**Product**
An engraved metal teapot for the table. It brews loose-leaf tea and serves it.

**Who it is for**
- Tea houses and gift buyers who want the look of old engraved silver without its price.
- It is filled from a kettle, used several times a day and washed by hand. It never goes on a stove.

**Goals and targets**
- Holds at least 0.8 litre of tea, up to 100 °C.
- Weighs at most 750 g empty.
- Fits our existing gift box, 175 × 145 × 165 mm inside, without being taken apart.
- Mouth at least 60 mm wide, with nothing above it during filling and cleaning.
- Holds back leaves of 4 mm and larger.
- Pours with one hand. The lid stays on, untouched, until the pot is empty.
- At least 30 mm of finger room between the grip and the hot pot.
- Being snatched up full, 50 N on the handle, leaves no permanent bend.
- Any part that moves stays where the user leaves it.
- Handle and lid can be gripped with bare hands just after filling.

**Look**
- Silver surface on everything in view, with no wood or plastic.
- Floral relief over body, spout and lid, at least 0.2 mm deep, on a darkened ground.

**Rules**
- Meets food-contact limits on metal release. No lead or cadmium in any alloy or joint.

**Volume and cost**
- 300 a year.
- Works cost of at most 450 euros, packed.

**Maker**
- A small metalware firm with machining, sheet-metal work, joining and polishing. Foundries, platers, laser cutters, stampers, electroformers, enamellers and hardware dealers are within reach.

# The design

**What the box and the hand ask for**

I start with the load. A pot at the mass limit with 0.9 litre of tea weighs about 1.65 kg, or 16 N. The 50 N snatch is therefore about three times the full weight, and it governs the handle.

The box decides where the handle goes. A 120 mm body with a spout reaching 96 mm from its axis is 156 mm long. That leaves 19 mm in the box for a handle opposite the spout, too little for fingers. The handle has to go overhead.

A fixed hoop fails as well. With 30 mm of finger room over the lid knob it stands about 180 mm high against the box's 165 mm, and it crosses the mouth. So I choose a bail that folds. Folded, the pot is 147 mm high to the tip of the knob and 131 mm wide.

The pivot axis must lie in the plane of the spout. If it ran across that plane, the pot would hang upright while the hand tilted. With the pins in line with the spout, the bail folds to front or back but is rigid in the pouring direction.

**Silver look, not silver**

Solid silver at these walls would weigh about 800 g, over the mass limit, and its metal alone could use up the cost target. I plate a base metal instead. Every main joint is brazed, which leaves the metal soft. Soft brass yields at roughly 80 to 100 MPa, too close to the stress in the bail, so the wrought pieces are nickel silver and the castings phosphor bronze. The braze is a cadmium-free silver alloy.

**The vessel**

The body is a high-shouldered ovoid, 120 mm across at its widest. Adding up the cones between its flank radii, less the wall, gives about 0.9 litre.

The sheet is 1.2 mm. The body has some 44,000 mm² of surface, so 1.5 mm sheet would add about 115 g and take the 675 g pot past 750 g. The ground averages 0.25 mm deep and its matting furrows reach 0.4 mm, which leaves 0.8 mm of wall.

At 300 a year I spin the body on a split mandrel, since the neck is far narrower than the belly. Pressed halves would need large dies and leave a seam through the ornament. Spinning asks for one thickness and an easy heel, here of 3.6 mm radius.

Chasing by hand would take too many hours for the cost target, so the relief is milled with small cutters. The pattern repeats in eight panels, each the mirror image of its neighbours. Plain lands are left where the spout and lugs are brazed.

A turned ring lifts the floor 3.5 mm off the table. A turned collar stiffens the mouth and carries the lid. Brazing can pull it out of round, so its 70 mm bore is cut afterwards.

**Getting tea out and keeping leaves in**

The spout lip is at 115.5 mm and the rim at 118 mm, so an overfilled pot runs from the spout before it reaches the rim. The spout starts low on the body, behind 19 strainer holes of 3 mm. They open 134 mm², and the outlet, about 9 by 8 mm inside, has some 58 mm². The strainer does not throttle the pour.

A one-piece cast spout would need a core through a double bend. Two halves split in the middle plane can be pressed, because every section is widest at the seam.

**A lid that needs no thumb**

The lid is spun, with a turned skirt 8 mm deep and a turned finial. The skirt is trued after brazing to 0.3 mm play on diameter, of which the plating takes 0.08 mm.

The flank beside the lowest strainer holes leans out about 20° from vertical, so the pot empties near 70° of tilt. The lid's centre of mass is about 6.5 mm above the skirt's upper contact, and it tips over a seat edge of 36.5 mm radius. That happens near 80°. A 1.5 mm vent lets air in.

**The bail and its friction**

The arch is 2.5 mm thick, 14 mm broad at the crown and 9 mm at the ends. At 50 N each pin carries 25 N. If the ends are free to draw together, the crown sees 25 × 46 = 1,150 N·mm on a section modulus of about 13.8 mm³, or 83 MPa. Soft nickel silver should yield well above 100 MPa.

Holding the full pot tilted at 30° adds a couple of about 4 N at the pins to their 8 N share of the weight, which is still under 25 N.

The arch is cut from plate, rolled and curled. Cast scrolls join it to the pivots: they are slim, which slows the heat, and their curls would be hard to bend from plate. The lugs are cast too, with a foot that follows the shoulder.

The bail weighs about 60 g, with its centre some 43 mm from the pivots, so holding it level takes about 25 N·mm. A plain rivet could be set that tight but would loosen with wear. I put a bought wave washer, DIN 137 M2.5, under each rivet head, in a pocket in the lug. The rivet has a split tail, spread until the bail just holds.

**Order of work**

1. Braze foot ring and collar to the engraved, drilled body.
2. Join the spout halves and braze the spout over the strainer, then braze on the lugs.
3. Braze the scrolls to the arch, and the skirt and finial to the lid.
4. Bore the mouth and true the skirt.
5. Polish, plate, darken the ground and rub the high spots bright.
6. Lower the bail between the lugs, fit washers and rivets, and spread the tails.
7. Set the lid on.

**Check against the brief**

- Capacity: met, about 0.9 litre against 0.8. Tea at 100 °C is far below the braze's melting point.
- Empty mass: met, 675 g.
- Box: met, 156 × 131 × 147 mm with the bail folded.
- Mouth: met, 70 mm, clear with the bail folded.
- Leaves of 4 mm: met for leaf 4 mm across, with 3 mm holes. Broken leaf and thin needles can pass. Whether needle teas must be held back too is to be asked of the buyer; they would take finer holes.
- One-handed pour with the lid on: met by calculation, 80° against 70°. A steep pour is to be tested.
- Finger room: met, 33.7 mm between finial and crown.
- 50 N: met by calculation for the bail, with 83 MPa at the crown. The shoulder under the lugs is to be tested by a pull.
- Bail stays put: to be tested, after wear as well.
- Bare hands: to be tested on the bail, which has no insulator. Missed on the lid: the metal finial gets as hot as the lid and needs a cloth. Before release it must be insulated from the lid, out of sight, and its heat tested just after filling.
- Silver surface: met. Only the steel washers are not plated, and the rivet heads cover them. How plate and dark ground last under daily use and hand washing is to be tested.
- Relief: 0.25 mm on average, which doesn't yet show 0.2 mm everywhere. The cutter must follow the measured surface of each body, spout and lid, and the depth be checked after polishing.
- Metal release: to be tested. The alloys and braze contain no lead or cadmium.
- Cost: not costed. Plated metal, milled ornament and spinning instead of large dies serve it. The packed pot must be priced against the 450 euros before release.

Three weak spots remain. The folded bail is a lever: about 17 N pressed down on its crown tips the full pot, and some 7 N the empty one. Hot tea would scald, so before release the foot ring must spread wider, within the 75 g of mass left, and be tried on a full pot and on one with little tea left, which tips more easily. If the pot is held, I estimate that 40 N there dents the shoulder, so the scrolls must land on broader pads that spread the load. And the spout's belly dips about 4 mm below the lowest strainer holes, so a little tea stays in it; the belly line must rise to them. The model still lacks the finial's insulation, the wider foot ring, the pads and the higher belly line.

design.py (build123d, millimetres) builds the pieces and their assembly, and ends with product, the parts list, where each made piece names the folder of its shop programs. Its other words: bodies: what moves as one, the first standing still; joins: how the copies of a body hold; joints: a tree, each at 0 in the pose drawn; after: joints that move first; holds_by: the pair that keeps a setting, or hand, or load; stops: copies that meet at the end of a range; order: each copy with the way it comes from, and how far; show: about six seconds of the product at work; set: formed after fitting; comes_out: pulls right out; carries: the load of its use; yearly: how many are made in a year; spec: the ratings, loads, sizes and flows of such a product.

FILE: design.py
"""Chased teapot with a swing bail: nickel silver hollow ware, brazed and silver-plated."""
from copy import deepcopy
from functools import cache
from math import copysign, cos, pi, radians, sin, sqrt, tan

from build123d import *
from build123d import SkipClean


METAL, CAST_METAL = "nickel silver", "phosphor bronze"
SHEET = 1.2  # body, spout and lid

# Body
BODY_R, BLEND_R = 60, 24
BOTTOM_Z, HEEL_R = 3.5, 3.6
NECK_R, NECK_TOP, NECK_FILLET = 37.2, 114.5, 2.4
FLANK = [(38.5, BOTTOM_Z), (47, 22.5), (54, 42.5), (BODY_R, 66), (BODY_R, 77),  # radius, height
         (57.5, 88), (52.5, 98), (45.5, 106.5), (NECK_R, 113)]
STRAINER_D, STRAINER_PITCH, STRAINER_Z = 3, 5, 39

# Foot ring and collar
FOOT_R, FOOT_TOP_R, FOOT_H = 37.5, 39.5, 4.5
FOOT_BORE = 71
MOUTH_D, MOUTH_DEPTH = 70, 7  # bored after brazing
NECK_PLAY = 0.4  # of the collar in the spun neck, on whose top edge it is brazed
BEAD_H, RIM_W, RIM_Z = 2.5, 1.5, 118

BRIM_R, BRIM_SLOPE = 38.3, 10
STEP_R, DOME_R, CROWN_R, SPHERE_R, LID_TOP = 30.5, 27.5, 9, 90, 126
SKIRT_PLAY, SKIRT_WALL, SKIRT_DEPTH = 0.3, 1, 8  # trued after brazing; the plating takes 0.08 of the play
RUN_OUT_L, RUN_OUT_DEPTH = 2, 0.2  # room under the brim for the braze and the cutter
VENT_D, VENT_AT = 1.5, (0, 17.5)
SPIGOT_D, SPIGOT_L, SPIGOT_PLAY = 5, 2.5, 0.2
FINIAL = [(8.5, 0), (8.5, 0.4), (5, 1.8), (5, 4.5), (7.5, 9), (0.7, 21)]  # radius, height
FINIAL_FILLETS = 0.6, 6, 3, 1

# Spout, from inside the body to past the lip: point on the belly line, point on the back line
SPOUT = [((-39, 27), (-53, 62), 30), ((-50, 25), (-56, 61.5), 30), ((-62, 23.5), (-59, 61.5), 30), ((-74, 28), (-62, 62), 28),
         ((-81, 41), (-65, 64.5), 25), ((-84, 56), (-67.5, 69), 20), ((-84.5, 70), (-69.5, 77), 16.5), ((-84.5, 83), (-70, 86), 14.5),
         ((-85.5, 94), (-71, 96), 13), ((-87.5, 103), (-74.5, 106), 12), ((-92, 111), (-80, 114), 11), ((-97.5, 118), (-87, 121), 10)]
SPOUT_TOP = 115.5

# Bail
PIVOT_X, PIVOT_Z = 47.5, 112.5  # where tab and lug meet
PLATE, LUG_TOP, TAB_DROP, TAB_TOP = 2.5, 120.5, 4.5, 125
EAR_W, EAR_CORNER, EAR_TAPER = 9, 2, 4.5
ARCH_Z, ARCH_ARCS, ARCH_FLAT = 182, [(125, -14), (30, -46), (12, -120)], 2.5  # radius and angle, from the crown down
ARCH_CROWN_W, ARCH_END_W, ARCH_EDGE = 14, 9, 1
SCROLL = [(50, 141.5, 3.2), (45, 140.5, 3), (41, 137.5, 2.8), (39.5, 133, 2.6),  # x, z, thickness
          (41, 128.5, 2.6), (45, 125.5, 2.6), (49.5, 125.5, 2.2), (53.5, 127, 1.6)]
SCROLL_BREADTH = 3  # times the thickness
PAD_X, PAD_L = 46, 5
PAD_W = 6
HEAD_D, HEAD_H, HEAD_RIM, HEAD_GAP = 9.5, 2.3, 0.3, 0.2
EYE_D, SHANK_R, GRIP = 2.5, 1.15, 2 * PLATE + HEAD_GAP
SLIT, LEG_L, LEG_SPREAD = 0.4, 2, 55
WASHER_BORE, WASHER_D, WASHER_T = 2.7, 6, 0.5  # wave washer DIN 137 M2.5, 0.9 high when free and 0.7 as fitted; drawn flat
POCKET_D = 6.6  # takes the washer, in the lug under the rivet's head
FOLD = 91  # where the scrolls land on the shoulder

# Ornament: leaves and scrolls on a sunken, matted ground; engraved, as the shop can't chase over pitch
STEM_W, VOLUTE_R = 1.2, 1.5
RELIEF, FURROW = 0.25, 0.4  # the ground is drawn at the mean depth of its matting, whose furrows go deeper
HAIR = 0.25  # veins and border lines are engraved to this depth at most, but not modelled
LEAF = [(0, 0), (0.3, 0.23), (0.6, 0.33), (0.56, 0.17), (0.85, 0.22), (0.77, 0.1), (1, 0)]  # half a leaf of length 1
LEAFLET, LEAF_BOW = [(0, 0), (0.35, 0.25), (0.78, 0.32), (0.68, 0.14), (1, 0)], 0.7
PANELS, PANEL_BEADS = 8, 14  # each panel is the mirror image of its neighbours
HALF_PANEL = 180 / PANELS
QUARTERS = [(), ("shoulder",), (), ("shoulder", "side")]  # where each pair of panels has a plain land, from the front round to the right
SIDE, SHOULDER = Plane.XZ, Plane((0, 0, BODY_R), (1, 0, 0), (0, -1, 1))  # a panel is drawn on these two planes
FIELD, SPOUT_LAND, LUG_LAND = (22.5, 97), (24, 63), (100.8, 105.5)  # heights
BANDS = {"side": (SIDE, (19.3, 21.7), (6.5, 18.5)), "shoulder": (SHOULDER, (98, 100.7), (110, 101.5))}  # heights of beads, of petals
PETAL = [[(0.98, -0.02), (0.65, 0.55), (-0.03, 0.99)],  # rim of a petal 2 wide and 1 high
         [(0.52, 0.68), (0.75, 0.87), (1.03, 0.99)]]  # and of the one behind it
FLOWERS = [(31.5, 3, 8), (63.5, 5, 11), (90.5, 3, 7)]  # height, radius of the heart, of the petals
LID_FIELD, LID_FLOWER = (10, 25.5), (18, 2.5, 7)
SPOUT_FIELD, LIP_Z = 0.92, 111  # share of the spout's side that is chased, up to the plain lip
# A stem is start, heading, and arcs of (radius, angle). A leaf is root, tip, and a bow to the left (1) or right (-1).
FIELD_STEMS = [
    ((-15, 77), 70, [(11, -190), (8, -135), (4.5, -180)]), ((-7, 84), 0, [(7, 125), (3.5, 200)]), ((6, 74), -60, [(9, 210), (5, 195)]),
    ((15, 87), -140, [(7, -125), (4, -155)]), ((-15, 55), -95, [(11, 175), (8, 150), (5, 175)]), ((7, 52), 90, [(6.5, -225), (3.5, -195)]),
    ((-5, 44), 0, [(11, -65), (9, -180), (5.5, -215)]), ((17, 46), -155, [(20, 50), (6, 145), (4, 145)])]
FIELD_LEAVES = [
    (-15, 76, -8, 77, 1), (-11, 82, -4, 77, 1), (-4, 84, 0, 76, 1), (4, 80, 0, 72, 1), (6, 70, -2, 69, 1), (1, 64, -5, 70, 1), (-8, 67, -5, 74, 1),
    (-8, 66, -15, 73, -1), (-6, 64, -12, 62, 0), (-14, 78, -17, 85, -1), (-11, 82, -13, 91, -1), (-9, 83, -7, 90, 0), (-3, 84, 4, 87, 0),
    (2, 82, 10, 83, -1), (5, 77, 13, 76, -1), (6, 73, 8, 66, 1), (-3, 85, -3, 93, -1), (-7, 96, -14, 93, 0), (4, 88, 1, 96, -1), (14, 86, 9, 92, 0),
    (8, 86, 7, 94, 1), (19, 85, 14, 92, 1), (21, 84, 19, 92, 0), (12, 95, 20, 95, -1), (22, 81, 13, 83, -1), (10, 70, 16, 76, -1),
    (18, 70, 18, 79, -1), (9, 71, 15, 64, 1), (22, 72, 17, 65, -1), (23, 69, 21, 60, 0), (-22, 73, -16, 79, 1), (-19, 85, -19, 78, 0),
    (-15, 53, -8, 52, -1), (-12, 47, -4, 49, -1), (-7, 44, -1, 48, -1), (0, 44, 1, 51, -1), (5, 48, 1, 55, -1), (6, 56, -2, 56, -1),
    (2, 60, -5, 54, -1), (-12, 47, -14, 41, 1), (-10, 45, -9, 38, 1), (-8, 44, -3, 38, 1), (1, 44, 8, 43, 0), (2, 45, 11, 48, 1), (6, 50, 12, 54, 0),
    (-6, 60, -14, 58, 0), (-8, 57, -13, 54, 0), (5, 58, 3, 65, -1), (8, 56, 8, 65, 0), (11, 58, 13, 65, -1), (14, 58, 19, 64, -1),
    (10, 57, 16, 54, 1), (19, 57, 16, 49, 1), (-2, 43, 0, 36, 1), (4, 39, 0, 32, 1), (6, 32, -3, 30, 1), (-2, 26, -7, 32, 1), (-10, 28, -6, 36, 1),
    (-11, 34, -13, 41, -1), (-3, 25, -11, 24, 0), (3, 27, -2, 23, 1), (6, 30, 5, 23, 0), (7, 27, 10, 23, -1), (11, 25, 17, 24, -1),
    (11, 42, 4, 40, 0), (15, 45, 9, 45, 0), (14, 45, 14, 37, -1), (10, 41, 12, 34, -1), (7, 36, 11, 31, -1), (6, 30, 15, 30, -1),
    (19, 48, 18, 41, 0), (19, 42, 17, 34, 1), (-18, 36, -15, 42, 1), (-19, 41, -17, 48, -1), (-19, 56, -17, 49, 0), (-23, 84, -23, 76, 0),
    (-22, 54, -21, 47, 0), (-20, 38, -21, 46, 0), (-9, 71, -13, 76, -1), (-16, 26, -11, 23, -1)]
SPOUT_STEMS = [
    ((-81, 55), -85, [(10.5, 60), (23, 25), (8, -255), (4.5, -150)]), ((-79, 50), 110, [(16.5, -55), (26, 35), (4, 235)]),
    ((-75, 84), 155, [(13.5, -90), (3.5, -225)]), ((-79, 60), 10, [(22, -55), (3, -145)])]
SPOUT_LEAVES = [
    (-82, 99, -79, 109, 1), (-83, 102, -89, 110, -1), (-78, 86, -79, 96, 0), (-77, 86, -73, 95, -1), (-79, 88, -83, 81, 0), (-74, 71, -75, 81, -1),
    (-77, 65, -80, 75, 0), (-80, 57, -82, 67, 0), (-73, 71, -69, 63, 0), (-78, 62, -71, 65, 0), (-80, 55, -71, 56, 1), (-78, 50, -69, 53, -1),
    (-73, 46, -65, 52, -1), (-70, 59, -61, 58, 1), (-79, 51, -77, 42, 0), (-75, 46, -76, 37, 0), (-66, 44, -57, 47, -1), (-69, 44, -63, 37, 1),
    (-59, 41, -62, 32, 1), (-63, 30, -71, 36, 1), (-59, 32, -67, 26, 1), (-58, 39, -54, 30, 0), (-72, 38, -68, 43, 0), (-68, 57, -60, 52, 1),
    (-81, 96, -85, 103, 0), (-75, 102, -77, 110, 0), (-60, 29, -52, 27, 0)]
LID_STEM = (3, -24), -10, [(10, 90), (3.5, 200)]
LID_LEAVES = [(8, -22, 13, -15, -1), (11, -12, 3, -11, 0), (13, -14, 18, -18, 0)]


def nearest(shapes, *point):
    return shapes.sort_by_distance(point)[0]


def turned(section):
    with BuildPart() as piece:
        with BuildSketch(Plane.XZ):
            add(section)
        revolve(axis=Axis.Z)
    return piece.part


@cache
def body_line(under=0):
    """The body's outline, so far under its surface."""
    with BuildLine() as line:
        FilletPolyline((0, BOTTOM_Z), *FLANK, (NECK_R, NECK_TOP), radius=[HEEL_R, *[BLEND_R] * len(FLANK[1:-1]), NECK_FILLET])
    return line.wire().offset_2d(under, side=Side.LEFT, closed=False) if under else line.wire()


@cache
def radius(z):
    return body_line().closest_points(Edge.make_line((0, z), (2 * BODY_R, z)))[0].X


@cache
def body_section(under=0):
    with BuildSketch() as section:
        with BuildLine():
            add(body_line(under))
            Polyline((NECK_R - under, NECK_TOP), (0, NECK_TOP), (0, BOTTOM_Z + under))
        make_face()
    return section.sketch


def leaf(x, y, tip_x, tip_y, bow=0):
    """A toothed leaf, and its midrib."""
    root, run = Vector(x, y), Vector(tip_x - x, tip_y - y)
    half = LEAF if run.length > 7 else LEAFLET

    def at(u, v=0):
        return root + run * u + run.rotate(Axis.Z, 90) * (v + LEAF_BOW * bow * u * (1 - u))

    with BuildSketch() as blade:
        Polygon([at(u, -v) for u, v in half] + [at(u, v) for u, v in half[-2:0:-1]], align=None)
    return blade.face(), Edge.make_spline([at(0.05), at(0.45), at(0.85)])


def arcs(start, heading, turns, flat=0):
    """Tangent arcs, with or without a flat between them."""
    with BuildLine() as line:
        end = JernArc(start, Vector(1, 0).rotate(Axis.Z, heading), *turns[0])
        for turn in turns[1:]:
            if flat:
                end = Line(end @ 1, end @ 1 + (end % 1) * flat)
            end = JernArc(end @ 1, end % 1, *turn)
    return line.wire()


def stem(start, heading, turns):
    """A scroll that ends in a volute."""
    line = arcs(start, heading, turns)
    with BuildSketch() as scroll:
        SlotArc(line, STEM_W)
        with Locations(line @ 1 + (line % 1).rotate(Axis.Z, copysign(90, turns[-1][1])) * STEM_W / 2):
            Circle(VOLUTE_R)
    return scroll.face()


def flower(x, y, heart_r, petal_r):
    """Half a flower: its heart, its petals from the top round to the right, and the rings on the heart."""
    rings = [Wire.make_circle(r, Plane((x, y + (r - heart_r) / 2, 0))) for r in (heart_r, heart_r / 2)]
    ways = [(sin(k * pi / 4), cos(k * pi / 4)) for k in range(5)]
    return Face(rings[0]), [(x + u * (heart_r - 1), y + v * (heart_r - 1), x + u * petal_r, y + v * petal_r) for u, v in ways], rings


def ground(region, ribs, leaves=(), lines=()):
    """The faces of a region that are sunk round ribs and leaves, the border lines, and the veins."""
    blades = [leaf(*row) for row in leaves]
    with BuildSketch() as sunk:
        add(region)
        add([*ribs, *(face for face, _ in blades)], mode=Mode.SUBTRACT)
    return [face for face in sunk.faces() if face.area > 0.5], list(lines), [vein for _, vein in blades]


def spot(plane, angle, z):
    """A point of the body, so many degrees from the middle of a panel, as seen on the plane."""
    return tuple(plane.to_local_coords(Vector(0, -radius(z), z).rotate(Axis.Z, angle)))[:2]


def ring(plane, z):
    """A level line across a panel, with some to spare at both sides."""
    return Edge.make_spline([Vector(spot(plane, k * HALF_PANEL, z)) for k in (-1.3, 0, 1.3)])


def strip(plane, heights):
    low, high = (ring(plane, z) for z in heights)
    with BuildSketch() as region:
        with BuildLine():
            add([low, high])
            Line(low @ 0, high @ 0)
            Line(low @ 1, high @ 1)
        make_face()
    return region.sketch


def bead_band(plane, heights):
    with BuildSketch() as beads:
        with Locations([spot(plane, HALF_PANEL * ((2 * k + 1) / PANEL_BEADS - 1), sum(heights) / 2) for k in range(PANEL_BEADS)]):
            Circle(0.46 * (heights[1] - heights[0]))
    return ground(strip(plane, heights), beads.faces(), lines=[ring(plane, z) for z in heights])


def petal_band(plane, heights, lands):
    """Two lotus petals a panel, each round three leaves, and the tips of a second row between them."""
    def at(u, v):
        return spot(plane, u * HALF_PANEL / 2, heights[0] + v * (heights[1] - heights[0]))

    ribs, leaves = [], [(*at(u, 0.2), *at(u, 0.85)) for u in (-1.98, -1, 0, 1, 1.98)]
    for u, way in ((-1, -1), (-1, 1), (1, -1), (1, 1)):
        ribs += [SlotArc(ThreePointArc([at(u + way * a, v) for a, v in arc]), STEM_W) for arc in PETAL]
        leaves.append((*at(u + 0.15 * way, -0.02), *at(u + 0.6 * way, 0.38)))
    return ground(strip(plane, heights), ribs + lands, leaves, [ring(plane, heights[0] + copysign(0.7, heights[0] - heights[1]))])


def field(lands):
    hearts, petals, rings = zip(*(flower(*spot(SIDE, -HALF_PANEL, z), *radii) for z, *radii in FLOWERS))
    return ground(strip(SIDE, FIELD), [*hearts, *(stem(*row) for row in FIELD_STEMS), *lands], sum(petals, FIELD_LEAVES), sum(rings, []))


def land(zone):
    """The plain patch on which the spout or a lug is brazed."""
    with BuildSketch() as patch:
        if zone == "side":
            with Locations(spot(SIDE, -HALF_PANEL, sum(SPOUT_LAND) / 2)):
                Ellipse(SPOUT[0][2] / 2 + 1, (SPOUT_LAND[1] - SPOUT_LAND[0]) / 2, rotation=12)
        else:
            Polygon([spot(SHOULDER, way * 7 - HALF_PANEL, z) for way in (1, -1) for z in LUG_LAND[::way]], align=None)
    return patch.face()


def panel_ground(zone, has_land):
    """The ornament of a panel's side or shoulder."""
    (plane, beads, petals), plain = BANDS[zone], [land(zone)] * has_land
    parts = [field(plain), petal_band(plane, petals, [])] if zone == "side" else [petal_band(plane, petals, plain)]
    return [sum(lists, []) for lists in zip(bead_band(plane, beads), *parts)]


def chips(plane, faces, floor):
    """All that lies over the ground: its faces, drawn on a plane inside the piece, from the floor outward."""
    with SkipClean():
        return Part([Solid.extrude(plane * face, plane.z_dir * 1.2 * BODY_R) for face in faces]).cut(floor)


@cache
def panel_chips(zone, has_land):
    return chips(BANDS[zone][0], panel_ground(zone, has_land)[0], turned(body_section(RELIEF)))


def strainer():
    """The plane of the strainer, and its holes on it."""
    plane = Plane((-radius(STRAINER_Z), 0, STRAINER_Z), (0, -1, 0), (-2, 0, radius(STRAINER_Z - 1) - radius(STRAINER_Z + 1)))
    return plane, [(i * STRAINER_PITCH * cos(pi / 6), (j + i / 2) * STRAINER_PITCH) for i in range(-2, 3) for j in range(-2, 3) if abs(i + j) < 3]


@cache
def quarter(lands):
    """Two panels of the body, drawn to the right and left of the front."""
    with BuildPart() as blank:
        with BuildSketch(Plane.XZ.rotated((0, 0, -90 - HALF_PANEL))):
            add(body_section())
            add(body_section(SHEET), mode=Mode.SUBTRACT)
        revolve(axis=Axis.Z, revolution_arc=2 * HALF_PANEL)
        if "side" in lands:
            plane, holes = strainer()
            with BuildSketch(Rot(Z=90 - HALF_PANEL) * plane.location):
                with Locations(holes):
                    Circle(STRAINER_D / 2)
            extrude(amount=3 * SHEET, both=True, mode=Mode.SUBTRACT)
    side, shoulder = [panel_chips(zone, zone in lands) for zone in BANDS]
    with SkipClean():
        right = blank.part.cut(shoulder).cut(side).rotate(Axis.Z, HALF_PANEL)
    return right, right.mirror(Plane.YZ)


def make_body():
    first, *others = [Rot(Z=90 * k) * deepcopy(panel) for k, lands in enumerate(QUARTERS) for panel in quarter(lands)]
    with SkipClean():
        return first.fuse(*others, glue=True)


def foot_section():
    with BuildSketch() as section:
        Polygon((FOOT_BORE / 2, 0), (FOOT_R, 0), (FOOT_TOP_R, FOOT_H), (FOOT_BORE / 2, FOOT_H), align=None)
        fillet(nearest(section.vertices(), FOOT_R, 0), 0.5)
        add(body_section(), mode=Mode.SUBTRACT)
    return section.sketch


def make_foot_ring():
    return turned(foot_section())


def seat(r):
    """A point of the cone on which the lid's brim rests."""
    return r, RIM_Z - (r - MOUTH_D / 2) * tan(radians(BRIM_SLOPE))


def collar_section():
    bore, spigot, top = MOUTH_D / 2, NECK_R - SHEET - NECK_PLAY / 2, NECK_TOP + BEAD_H
    with BuildSketch() as section:
        with BuildLine():
            Polyline((NECK_R, top), (bore + RIM_W, top), seat(bore + RIM_W), seat(bore), (bore, RIM_Z - MOUTH_DEPTH),
                     (spigot, RIM_Z - MOUTH_DEPTH), (spigot, NECK_TOP), (NECK_R, NECK_TOP))
            ThreePointArc((NECK_R, NECK_TOP), (NECK_R + BEAD_H / 2, NECK_TOP + BEAD_H / 2), (NECK_R, top))
        make_face()
    return section.sketch


def make_collar():
    return turned(collar_section())


def dome(r, under=0):
    """A point of the lid's sphere, so far under its surface."""
    return r, LID_TOP - sqrt(SPHERE_R**2 - CROWN_R**2) + sqrt((SPHERE_R - under) ** 2 - r**2)


def lid_line():
    """The lid's underside, from the centre hole to the brim."""
    crown, edge = dome(CROWN_R, SHEET), dome(DOME_R, SHEET)
    with BuildLine() as line:
        Line((SPIGOT_D / 2, crown[1]), crown)
        RadiusArc(crown, edge, SPHERE_R - SHEET)
        Polyline(edge, seat(STEP_R), seat(BRIM_R))
        fillet(line.vertices().sort_by(Axis.X)[1:-1], 3 * SHEET)
    return line.wire()


def lid_floor():
    with BuildPart() as floor:
        with Locations((0, 0, dome(0)[1] - SPHERE_R)):
            Sphere(SPHERE_R - RELIEF, rotation=(0, 90, 0))
    return floor.part


def lid_ground():
    """Four flowers, with a scroll at each side of each."""
    heart, petals, rings = flower(0, -LID_FLOWER[0], *LID_FLOWER[1:])
    blades, veins = zip(*(leaf(*row) for row in petals + LID_LEAVES))

    def all_round(shapes):
        pairs = [*shapes, *(shape.mirror(Plane.YZ) for shape in shapes if shape.center(CenterOf.MASS).X > 0.1)]
        return [shape.rotate(Axis.Z, 90 * k) for shape in pairs for k in range(4)]

    with BuildSketch() as region:
        Circle(LID_FIELD[1])
        Circle(LID_FIELD[0], mode=Mode.SUBTRACT)
    sunk = ground(region.sketch, all_round([heart, stem(*LID_STEM), *blades]))[0]
    return sunk, [*all_round(rings), Wire.make_circle(LID_FIELD[1] + 1)], all_round(veins)


def make_lid():
    with BuildPart() as lid:
        with BuildSketch(Plane.XZ):
            make_face(lid_line().offset_2d(SHEET, side=Side.LEFT).edges())
        revolve(axis=Axis.Z)
        add(chips(Plane.XY.offset(RIM_Z), lid_ground()[0], lid_floor()), mode=Mode.SUBTRACT)
        with Locations((*VENT_AT, LID_TOP)):
            Hole(VENT_D / 2)
    return lid.part


def skirt_section():
    out = (MOUTH_D - SKIRT_PLAY) / 2
    with BuildSketch() as section:
        Polygon(seat(out - RUN_OUT_DEPTH), seat(out - SKIRT_WALL), (out - SKIRT_WALL, RIM_Z - SKIRT_DEPTH), (out, RIM_Z - SKIRT_DEPTH),
                (out, RIM_Z - RUN_OUT_L), (out - RUN_OUT_DEPTH, RIM_Z - RUN_OUT_L), align=None)
        chamfer(nearest(section.vertices(), out, RIM_Z - SKIRT_DEPTH), 0.4)
    return section.sketch


def make_lid_skirt():
    return turned(skirt_section())


def finial_section():
    spigot = (SPIGOT_D - SPIGOT_PLAY) / 2
    with BuildSketch() as section:
        Polygon((0, -SPIGOT_L), (spigot, -SPIGOT_L), (spigot, 0), *FINIAL, (0, FINIAL[-1][1]), align=None)
        for corner, r in zip(FINIAL[2:], FINIAL_FILLETS):
            fillet(nearest(section.vertices(), *corner), r)
    return section.sketch


def make_finial():
    return turned(finial_section())


def across(a, b):
    """The plane through two points of the side view, square to it."""
    return Plane.XZ * Plane((a + b) / 2, b - a, (b - a).rotate(Axis.Z, -90)).location


def spout_lines(under):
    """Points of the spout's belly line and back line, so far under its surface."""
    sides = [[Vector(row[k]) for row in SPOUT] for k in (0, 1)]
    return [[p + Edge.make_spline(side).tangent_at(p).rotate(Axis.Z, turn) * under for p in side] for side, turn in zip(sides, (-90, 90))]


@cache
def spout_form(under=0):
    """The filled spout, so far under its surface, from the front to a little past the seam."""
    with BuildPart() as form:
        for belly, back, row in zip(*spout_lines(under), SPOUT):
            with BuildSketch(across(belly, back)):
                with BuildLine():
                    arc = EllipticalCenterArc((0, 0), (back - belly).length / 2, row[2] / 2 - under, -20, arc_size=220)
                    Line(arc @ 1, arc @ 0)
                make_face()
        loft()
    return form.part

def spout_ground():
    edges = [[(a + b) / 2 + (b - a) * way * SPOUT_FIELD / 2 for a, b in zip(*spout_lines(0))] for way in (-1, 1)]
    with BuildSketch() as region:
        with BuildLine():
            belly, back = map(Spline, edges)
            Line(belly @ 0, back @ 0)
            Line(belly @ 1, back @ 1)
        make_face()
        split(bisect_by=Plane.XZ.offset(-LIP_Z))
        add(body_section().mirror(Plane.YZ.offset(-0.5)), mode=Mode.SUBTRACT)
    lip = region.edges().sort_by(Axis.Y)[-1].translate((-0.7, 1))
    return ground(region.sketch, [stem(*row) for row in SPOUT_STEMS], SPOUT_LEAVES, [lip])


@cache
def make_spout_front():
    with BuildPart() as sunk:
        extrude(Plane.XZ * Sketch(spout_ground()[0]), BODY_R)
        add(spout_form(RELIEF), mode=Mode.SUBTRACT)
    with BuildPart() as half:
        add(spout_form())
        split(bisect_by=Plane.XY.offset(SPOUT_TOP), keep=Keep.BOTTOM)
        add(turned(body_section()), mode=Mode.SUBTRACT)
        add(spout_form(SHEET), mode=Mode.SUBTRACT)
        split(bisect_by=Plane.XZ)
        add(sunk.part, mode=Mode.SUBTRACT)
    return half.part


def make_spout_back():
    return mirror(make_spout_front(), Plane.XZ)


def ear(low, top):
    """A pivot plate seen along the pin, tapered at its top."""
    side = [(EAR_W / 2, low), (EAR_W / 2, top - EAR_TAPER), (PAD_W / 2, top)]
    return side + [(-y, z) for y, z in reversed(side)]


def with_eye(casting):
    with BuildPart() as piece:
        add(casting)
        with Locations(Location((PIVOT_X + PLATE, 0, PIVOT_Z), (0, 90, 0))):
            Hole(EYE_D / 2)
    return piece.part


def lug_casting():
    with BuildPart() as lug:
        with BuildSketch(Plane.YZ.offset(PIVOT_X)):
            Polygon(ear(FIELD[1], LUG_TOP), align=None)
        extrude(amount=PLATE)
        with BuildSketch(Plane.YZ.offset(PIVOT_X + PLATE)):
            with Locations((0, PIVOT_Z)):
                Circle(POCKET_D / 2)
        extrude(amount=-WASHER_T, mode=Mode.SUBTRACT)
        add(turned(body_section()), rotation=(0, 0, 90), mode=Mode.SUBTRACT)
    return lug.part


def make_lug():
    return with_eye(lug_casting())


def arch_line():
    """The middle of the arch, from the crown to one end."""
    return arcs((0, ARCH_Z), 0, ARCH_ARCS, ARCH_FLAT)


def arch_breadth(t):
    return ARCH_END_W + (ARCH_CROWN_W - ARCH_END_W) * cos(t * pi / 2) ** 2


def make_bail_arch():
    line = arch_line()
    with BuildPart() as arch:
        for t in (k / 30 for k in range(31)):
            with BuildSketch(across(line @ t - (line % t).rotate(Axis.Z, 90), line @ t + (line % t).rotate(Axis.Z, 90))):
                RectangleRounded(PLATE, arch_breadth(t), ARCH_EDGE)
        loft()
        mirror(about=Plane.YZ)
    return arch.part


def scroll_casting():
    line, bend = Edge.make_spline([Vector(x, z) for x, z, _ in SCROLL]), arch_line().edges().sort_by(Axis.Y)[0]
    with BuildPart() as scroll:
        for x, z, thick in SCROLL:
            out = line.tangent_at(Vector(x, z)).rotate(Axis.Z, 90)
            with BuildSketch(across(Vector(x, z) - out, Vector(x, z) + out)):
                SlotOverall(thick * SCROLL_BREADTH, thick, rotation=90)
        loft()
        with BuildSketch(Plane.XZ):  # pad on which the arch is brazed
            with Locations((PAD_X, SCROLL[1][1])):
                Rectangle(PAD_L, PAD_L, align=(Align.CENTER, Align.MIN))
            with Locations(bend.arc_center):
                Circle(bend.radius + PLATE / 2, mode=Mode.SUBTRACT)
        extrude(amount=PAD_W / 2, both=True)
        with BuildSketch(Plane.YZ.offset(PIVOT_X)) as tab:
            Polygon(ear(PIVOT_Z - TAB_DROP, TAB_TOP), align=None)
            chamfer(tab.vertices().group_by(Axis.Y)[0], EAR_CORNER)
        extrude(amount=-PLATE)
    return scroll.part


def make_bail_scroll():
    return with_eye(scroll_casting())


def rivet_section(length):
    """Head and shank; the head bears on z = 0."""
    with BuildSketch() as section:
        with BuildLine():
            Polyline((0, HEAD_H), (0, -length), (SHANK_R, -length), (SHANK_R, 0), (HEAD_D / 2, 0), (HEAD_D / 2, HEAD_RIM))
            TangentArc((0, HEAD_H), (HEAD_D / 2, HEAD_RIM), tangent=(1, 0))
        make_face()
    return section.sketch


def rivet_leg():
    with BuildSketch(Plane.XY.offset(-GRIP)) as leg:
        Circle(SHANK_R)
        split(bisect_by=Plane.YZ.offset(SLIT / 2))
    return leg.sketch


def make_pivot_rivet():
    """A split rivet, as set: its legs are driven open over the edge of the tab's eye."""
    leg, edge = rivet_leg(), Axis((EYE_D / 2, 0, -GRIP), (0, -1, 0))
    with BuildPart() as rivet:
        revolve(leg, edge, LEG_SPREAD)
        extrude(leg.rotate(edge, LEG_SPREAD), -LEG_L)
        mirror(about=Plane.YZ)
        add(turned(rivet_section(GRIP)))
    return rivet.part


def make_wave_washer():
    with BuildPart() as washer:
        Cylinder(WASHER_D / 2, WASHER_T, align=(Align.CENTER, Align.CENTER, Align.MIN))
        Hole(WASHER_BORE / 2)
    return washer.part


if __name__ == "__main__":
    lug, scroll, pin, washer = make_lug(), make_bail_scroll(), make_pivot_rivet(), make_wave_washer()
    sides, lug_face = [Rot(0, 0, 0), Rot(0, 0, 180)], Location((PIVOT_X + PLATE, 0, PIVOT_Z), (0, 90, 0))
    assembly = Compound(children=[
        Location() * make_body(),  # Body-1
        Location() * make_foot_ring(),  # Foot ring-1
        Location() * make_collar(),  # Collar-1
        Location() * make_spout_front(),  # Spout front-1
        Location() * make_spout_back(),  # Spout back-1
        *[side * lug for side in sides],  # Lug
        Location() * make_bail_arch(),  # Bail arch-1
        *[side * scroll for side in sides],  # Bail scroll
        *[side * lug_face * Pos(Z=-WASHER_T) * washer for side in sides],  # Wave washer
        *[side * lug_face * Pos(Z=HEAD_GAP) * pin for side in sides],  # Pivot rivet
        Location() * make_lid(),  # Lid-1
        Location() * make_lid_skirt(),  # Lid skirt-1
        Location((0, 0, LID_TOP)) * make_finial(),  # Finial-1
    ])

product = {
    "name": "Chased teapot with swing bail",
    "yearly": 300,
    # The plate is darkened with sulphide and rubbed by hand, which is no step of the shop
    "pieces": {**{name: {"folder": name.lower().replace(" ", "_"), "material": METAL, "finish": "#a5988b oxidised silver", **more}
                  for name, more in {"Body": {}, "Foot ring": {}, "Collar": {}, "Spout front": {}, "Spout back": {},
                                     "Lid": {}, "Lid skirt": {}, "Finial": {}, "Bail arch": {}, "Pivot rivet": {"set": True},
                                     "Lug": {"material": CAST_METAL}, "Bail scroll": {"material": CAST_METAL}}.items()},
               "Wave washer": {"bought": "DIN137 M2.5", "material": "stainless spring steel 301", "finish": "stainless steel"}},
    "bodies": {"pot": ["Body-1"],
               "bail": ["Bail arch-1", *(f"{name}-{k}" for name in ("Bail scroll", "Pivot rivet", "Wave washer") for k in (1, 2))],
               "lid": ["Lid-1", "Lid skirt-1", "Finial-1"]},
    "joins": [*[[copy, "Body-1", "solder"] for copy in ("Foot ring-1", "Collar-1", "Spout front-1", "Spout back-1", "Lug-1", "Lug-2")],
              ["Spout front-1", "Spout back-1", "solder"], ["Lid skirt-1", "Lid-1", "solder"], ["Finial-1", "Lid-1", "solder"],
              *[[f"Bail scroll-{k}", "Bail arch-1", "solder"] for k in (1, 2)],
              # The tail is not upset: wedge pliers spread its two legs until the washer holds the bail
              *[[f"Pivot rivet-{k}", f"Bail scroll-{k}", "stake"] for k in (1, 2)]],
    "joints": [{"name": "swing", "type": "hinge", "on": "pot", "moves": "bail", "at": [0, 0, PIVOT_Z], "axis": [-1, 0, 0], "range": [-FOLD, FOLD],
                "holds_by": ["Wave washer-1", "Lug-1"]},  # both washers rub, and draw the tabs against the lugs too
               {"name": "lift", "type": "slide", "on": "pot", "moves": "lid", "at": [0, 0, RIM_Z], "axis": [0, 0, 1], "range": [0, 50],
                # The lid is free once its skirt is out, and can then also leave sideways under the raised bail
                "comes_out": True, "holds_by": "hand", "after": {"swing": FOLD}}],
    "stops": [{"joint": "swing", "at": FOLD, "between": ["Bail scroll-1", "Body-1"]},
              {"joint": "swing", "at": -FOLD, "between": ["Bail scroll-1", "Body-1"]},
              {"joint": "lift", "at": 0, "between": ["Lid-1", "Collar-1"]}],
    "order": [{"put": ["Body-1"]},
              {"put": ["Foot ring-1"], "from": [0, 0, -1], "travel": 20},
              {"put": ["Collar-1"], "from": [0, 0, 1], "travel": 20},
              {"group": "spout", "steps": [{"put": ["Spout back-1"]}, {"put": ["Spout front-1"], "from": [0, -1, 0], "travel": 20}]},
              {"put": ["@spout"], "from": [-1, 0, 0], "travel": 30},
              {"put": ["Lug-1", "Lug-2"], "from": [0, 0, 1], "travel": 25},
              {"group": "bail", "steps": [{"put": ["Bail arch-1"]}, {"put": ["Bail scroll-1", "Bail scroll-2"], "from": [0, 0, -1], "travel": 20}]},
              {"put": ["@bail"], "from": [0, 0, 1], "travel": 50},
              {"put": ["Wave washer-1"], "from": [1, 0, 0], "travel": 25},
              {"put": ["Pivot rivet-1"], "from": [1, 0, 0], "travel": 25},
              {"put": ["Wave washer-2"], "path": [[-12, 0, 0], [0, -40, 0]]},
              {"put": ["Pivot rivet-2"], "path": [[-12, 0, 0], [0, -40, 0]]},
              {"group": "lid", "steps": [{"put": ["Lid-1"]}, {"put": ["Lid skirt-1"], "from": [0, 0, -1], "travel": 20},
                                         {"put": ["Finial-1"], "from": [0, 0, 1], "travel": 20}]},
              {"put": ["@lid"], "path": [[0, 0, SKIRT_DEPTH + 1], [0, -110, 0]]}],
    "show": [{"move": {"swing": FOLD}, "seconds": 1.5}, {"move": {"lift": 50}, "seconds": 1.5},
             {"move": {"lift": 0}, "seconds": 1.5}, {"move": {"swing": 0}, "seconds": 1.5}],
    "carries": [{"on": ["Body-1"], "newtons": 9}],
    "spec": {"size": [156, 120, 183], "grams": 675,
             "loads": [{"on": "Bail arch-1", "newtons": 50, "way": [0, 0, 1], "at": [0, 0, ARCH_Z]},
                       # A push of 17 N on the folded bail tips the full pot; if the pot is held, some 40 N dimple the shoulder.
                       {"joint": "swing", "newtons": 50}],
             # The bore is that of one strainer hole; all 19 feed a spout 9 across
             "flows": [{"of": "hot water", "bar": 0.01, "in": [0, 0, STRAINER_Z], "out": [-86, 0, SPOUT_TOP - 2], "bore": STRAINER_D}]},
}
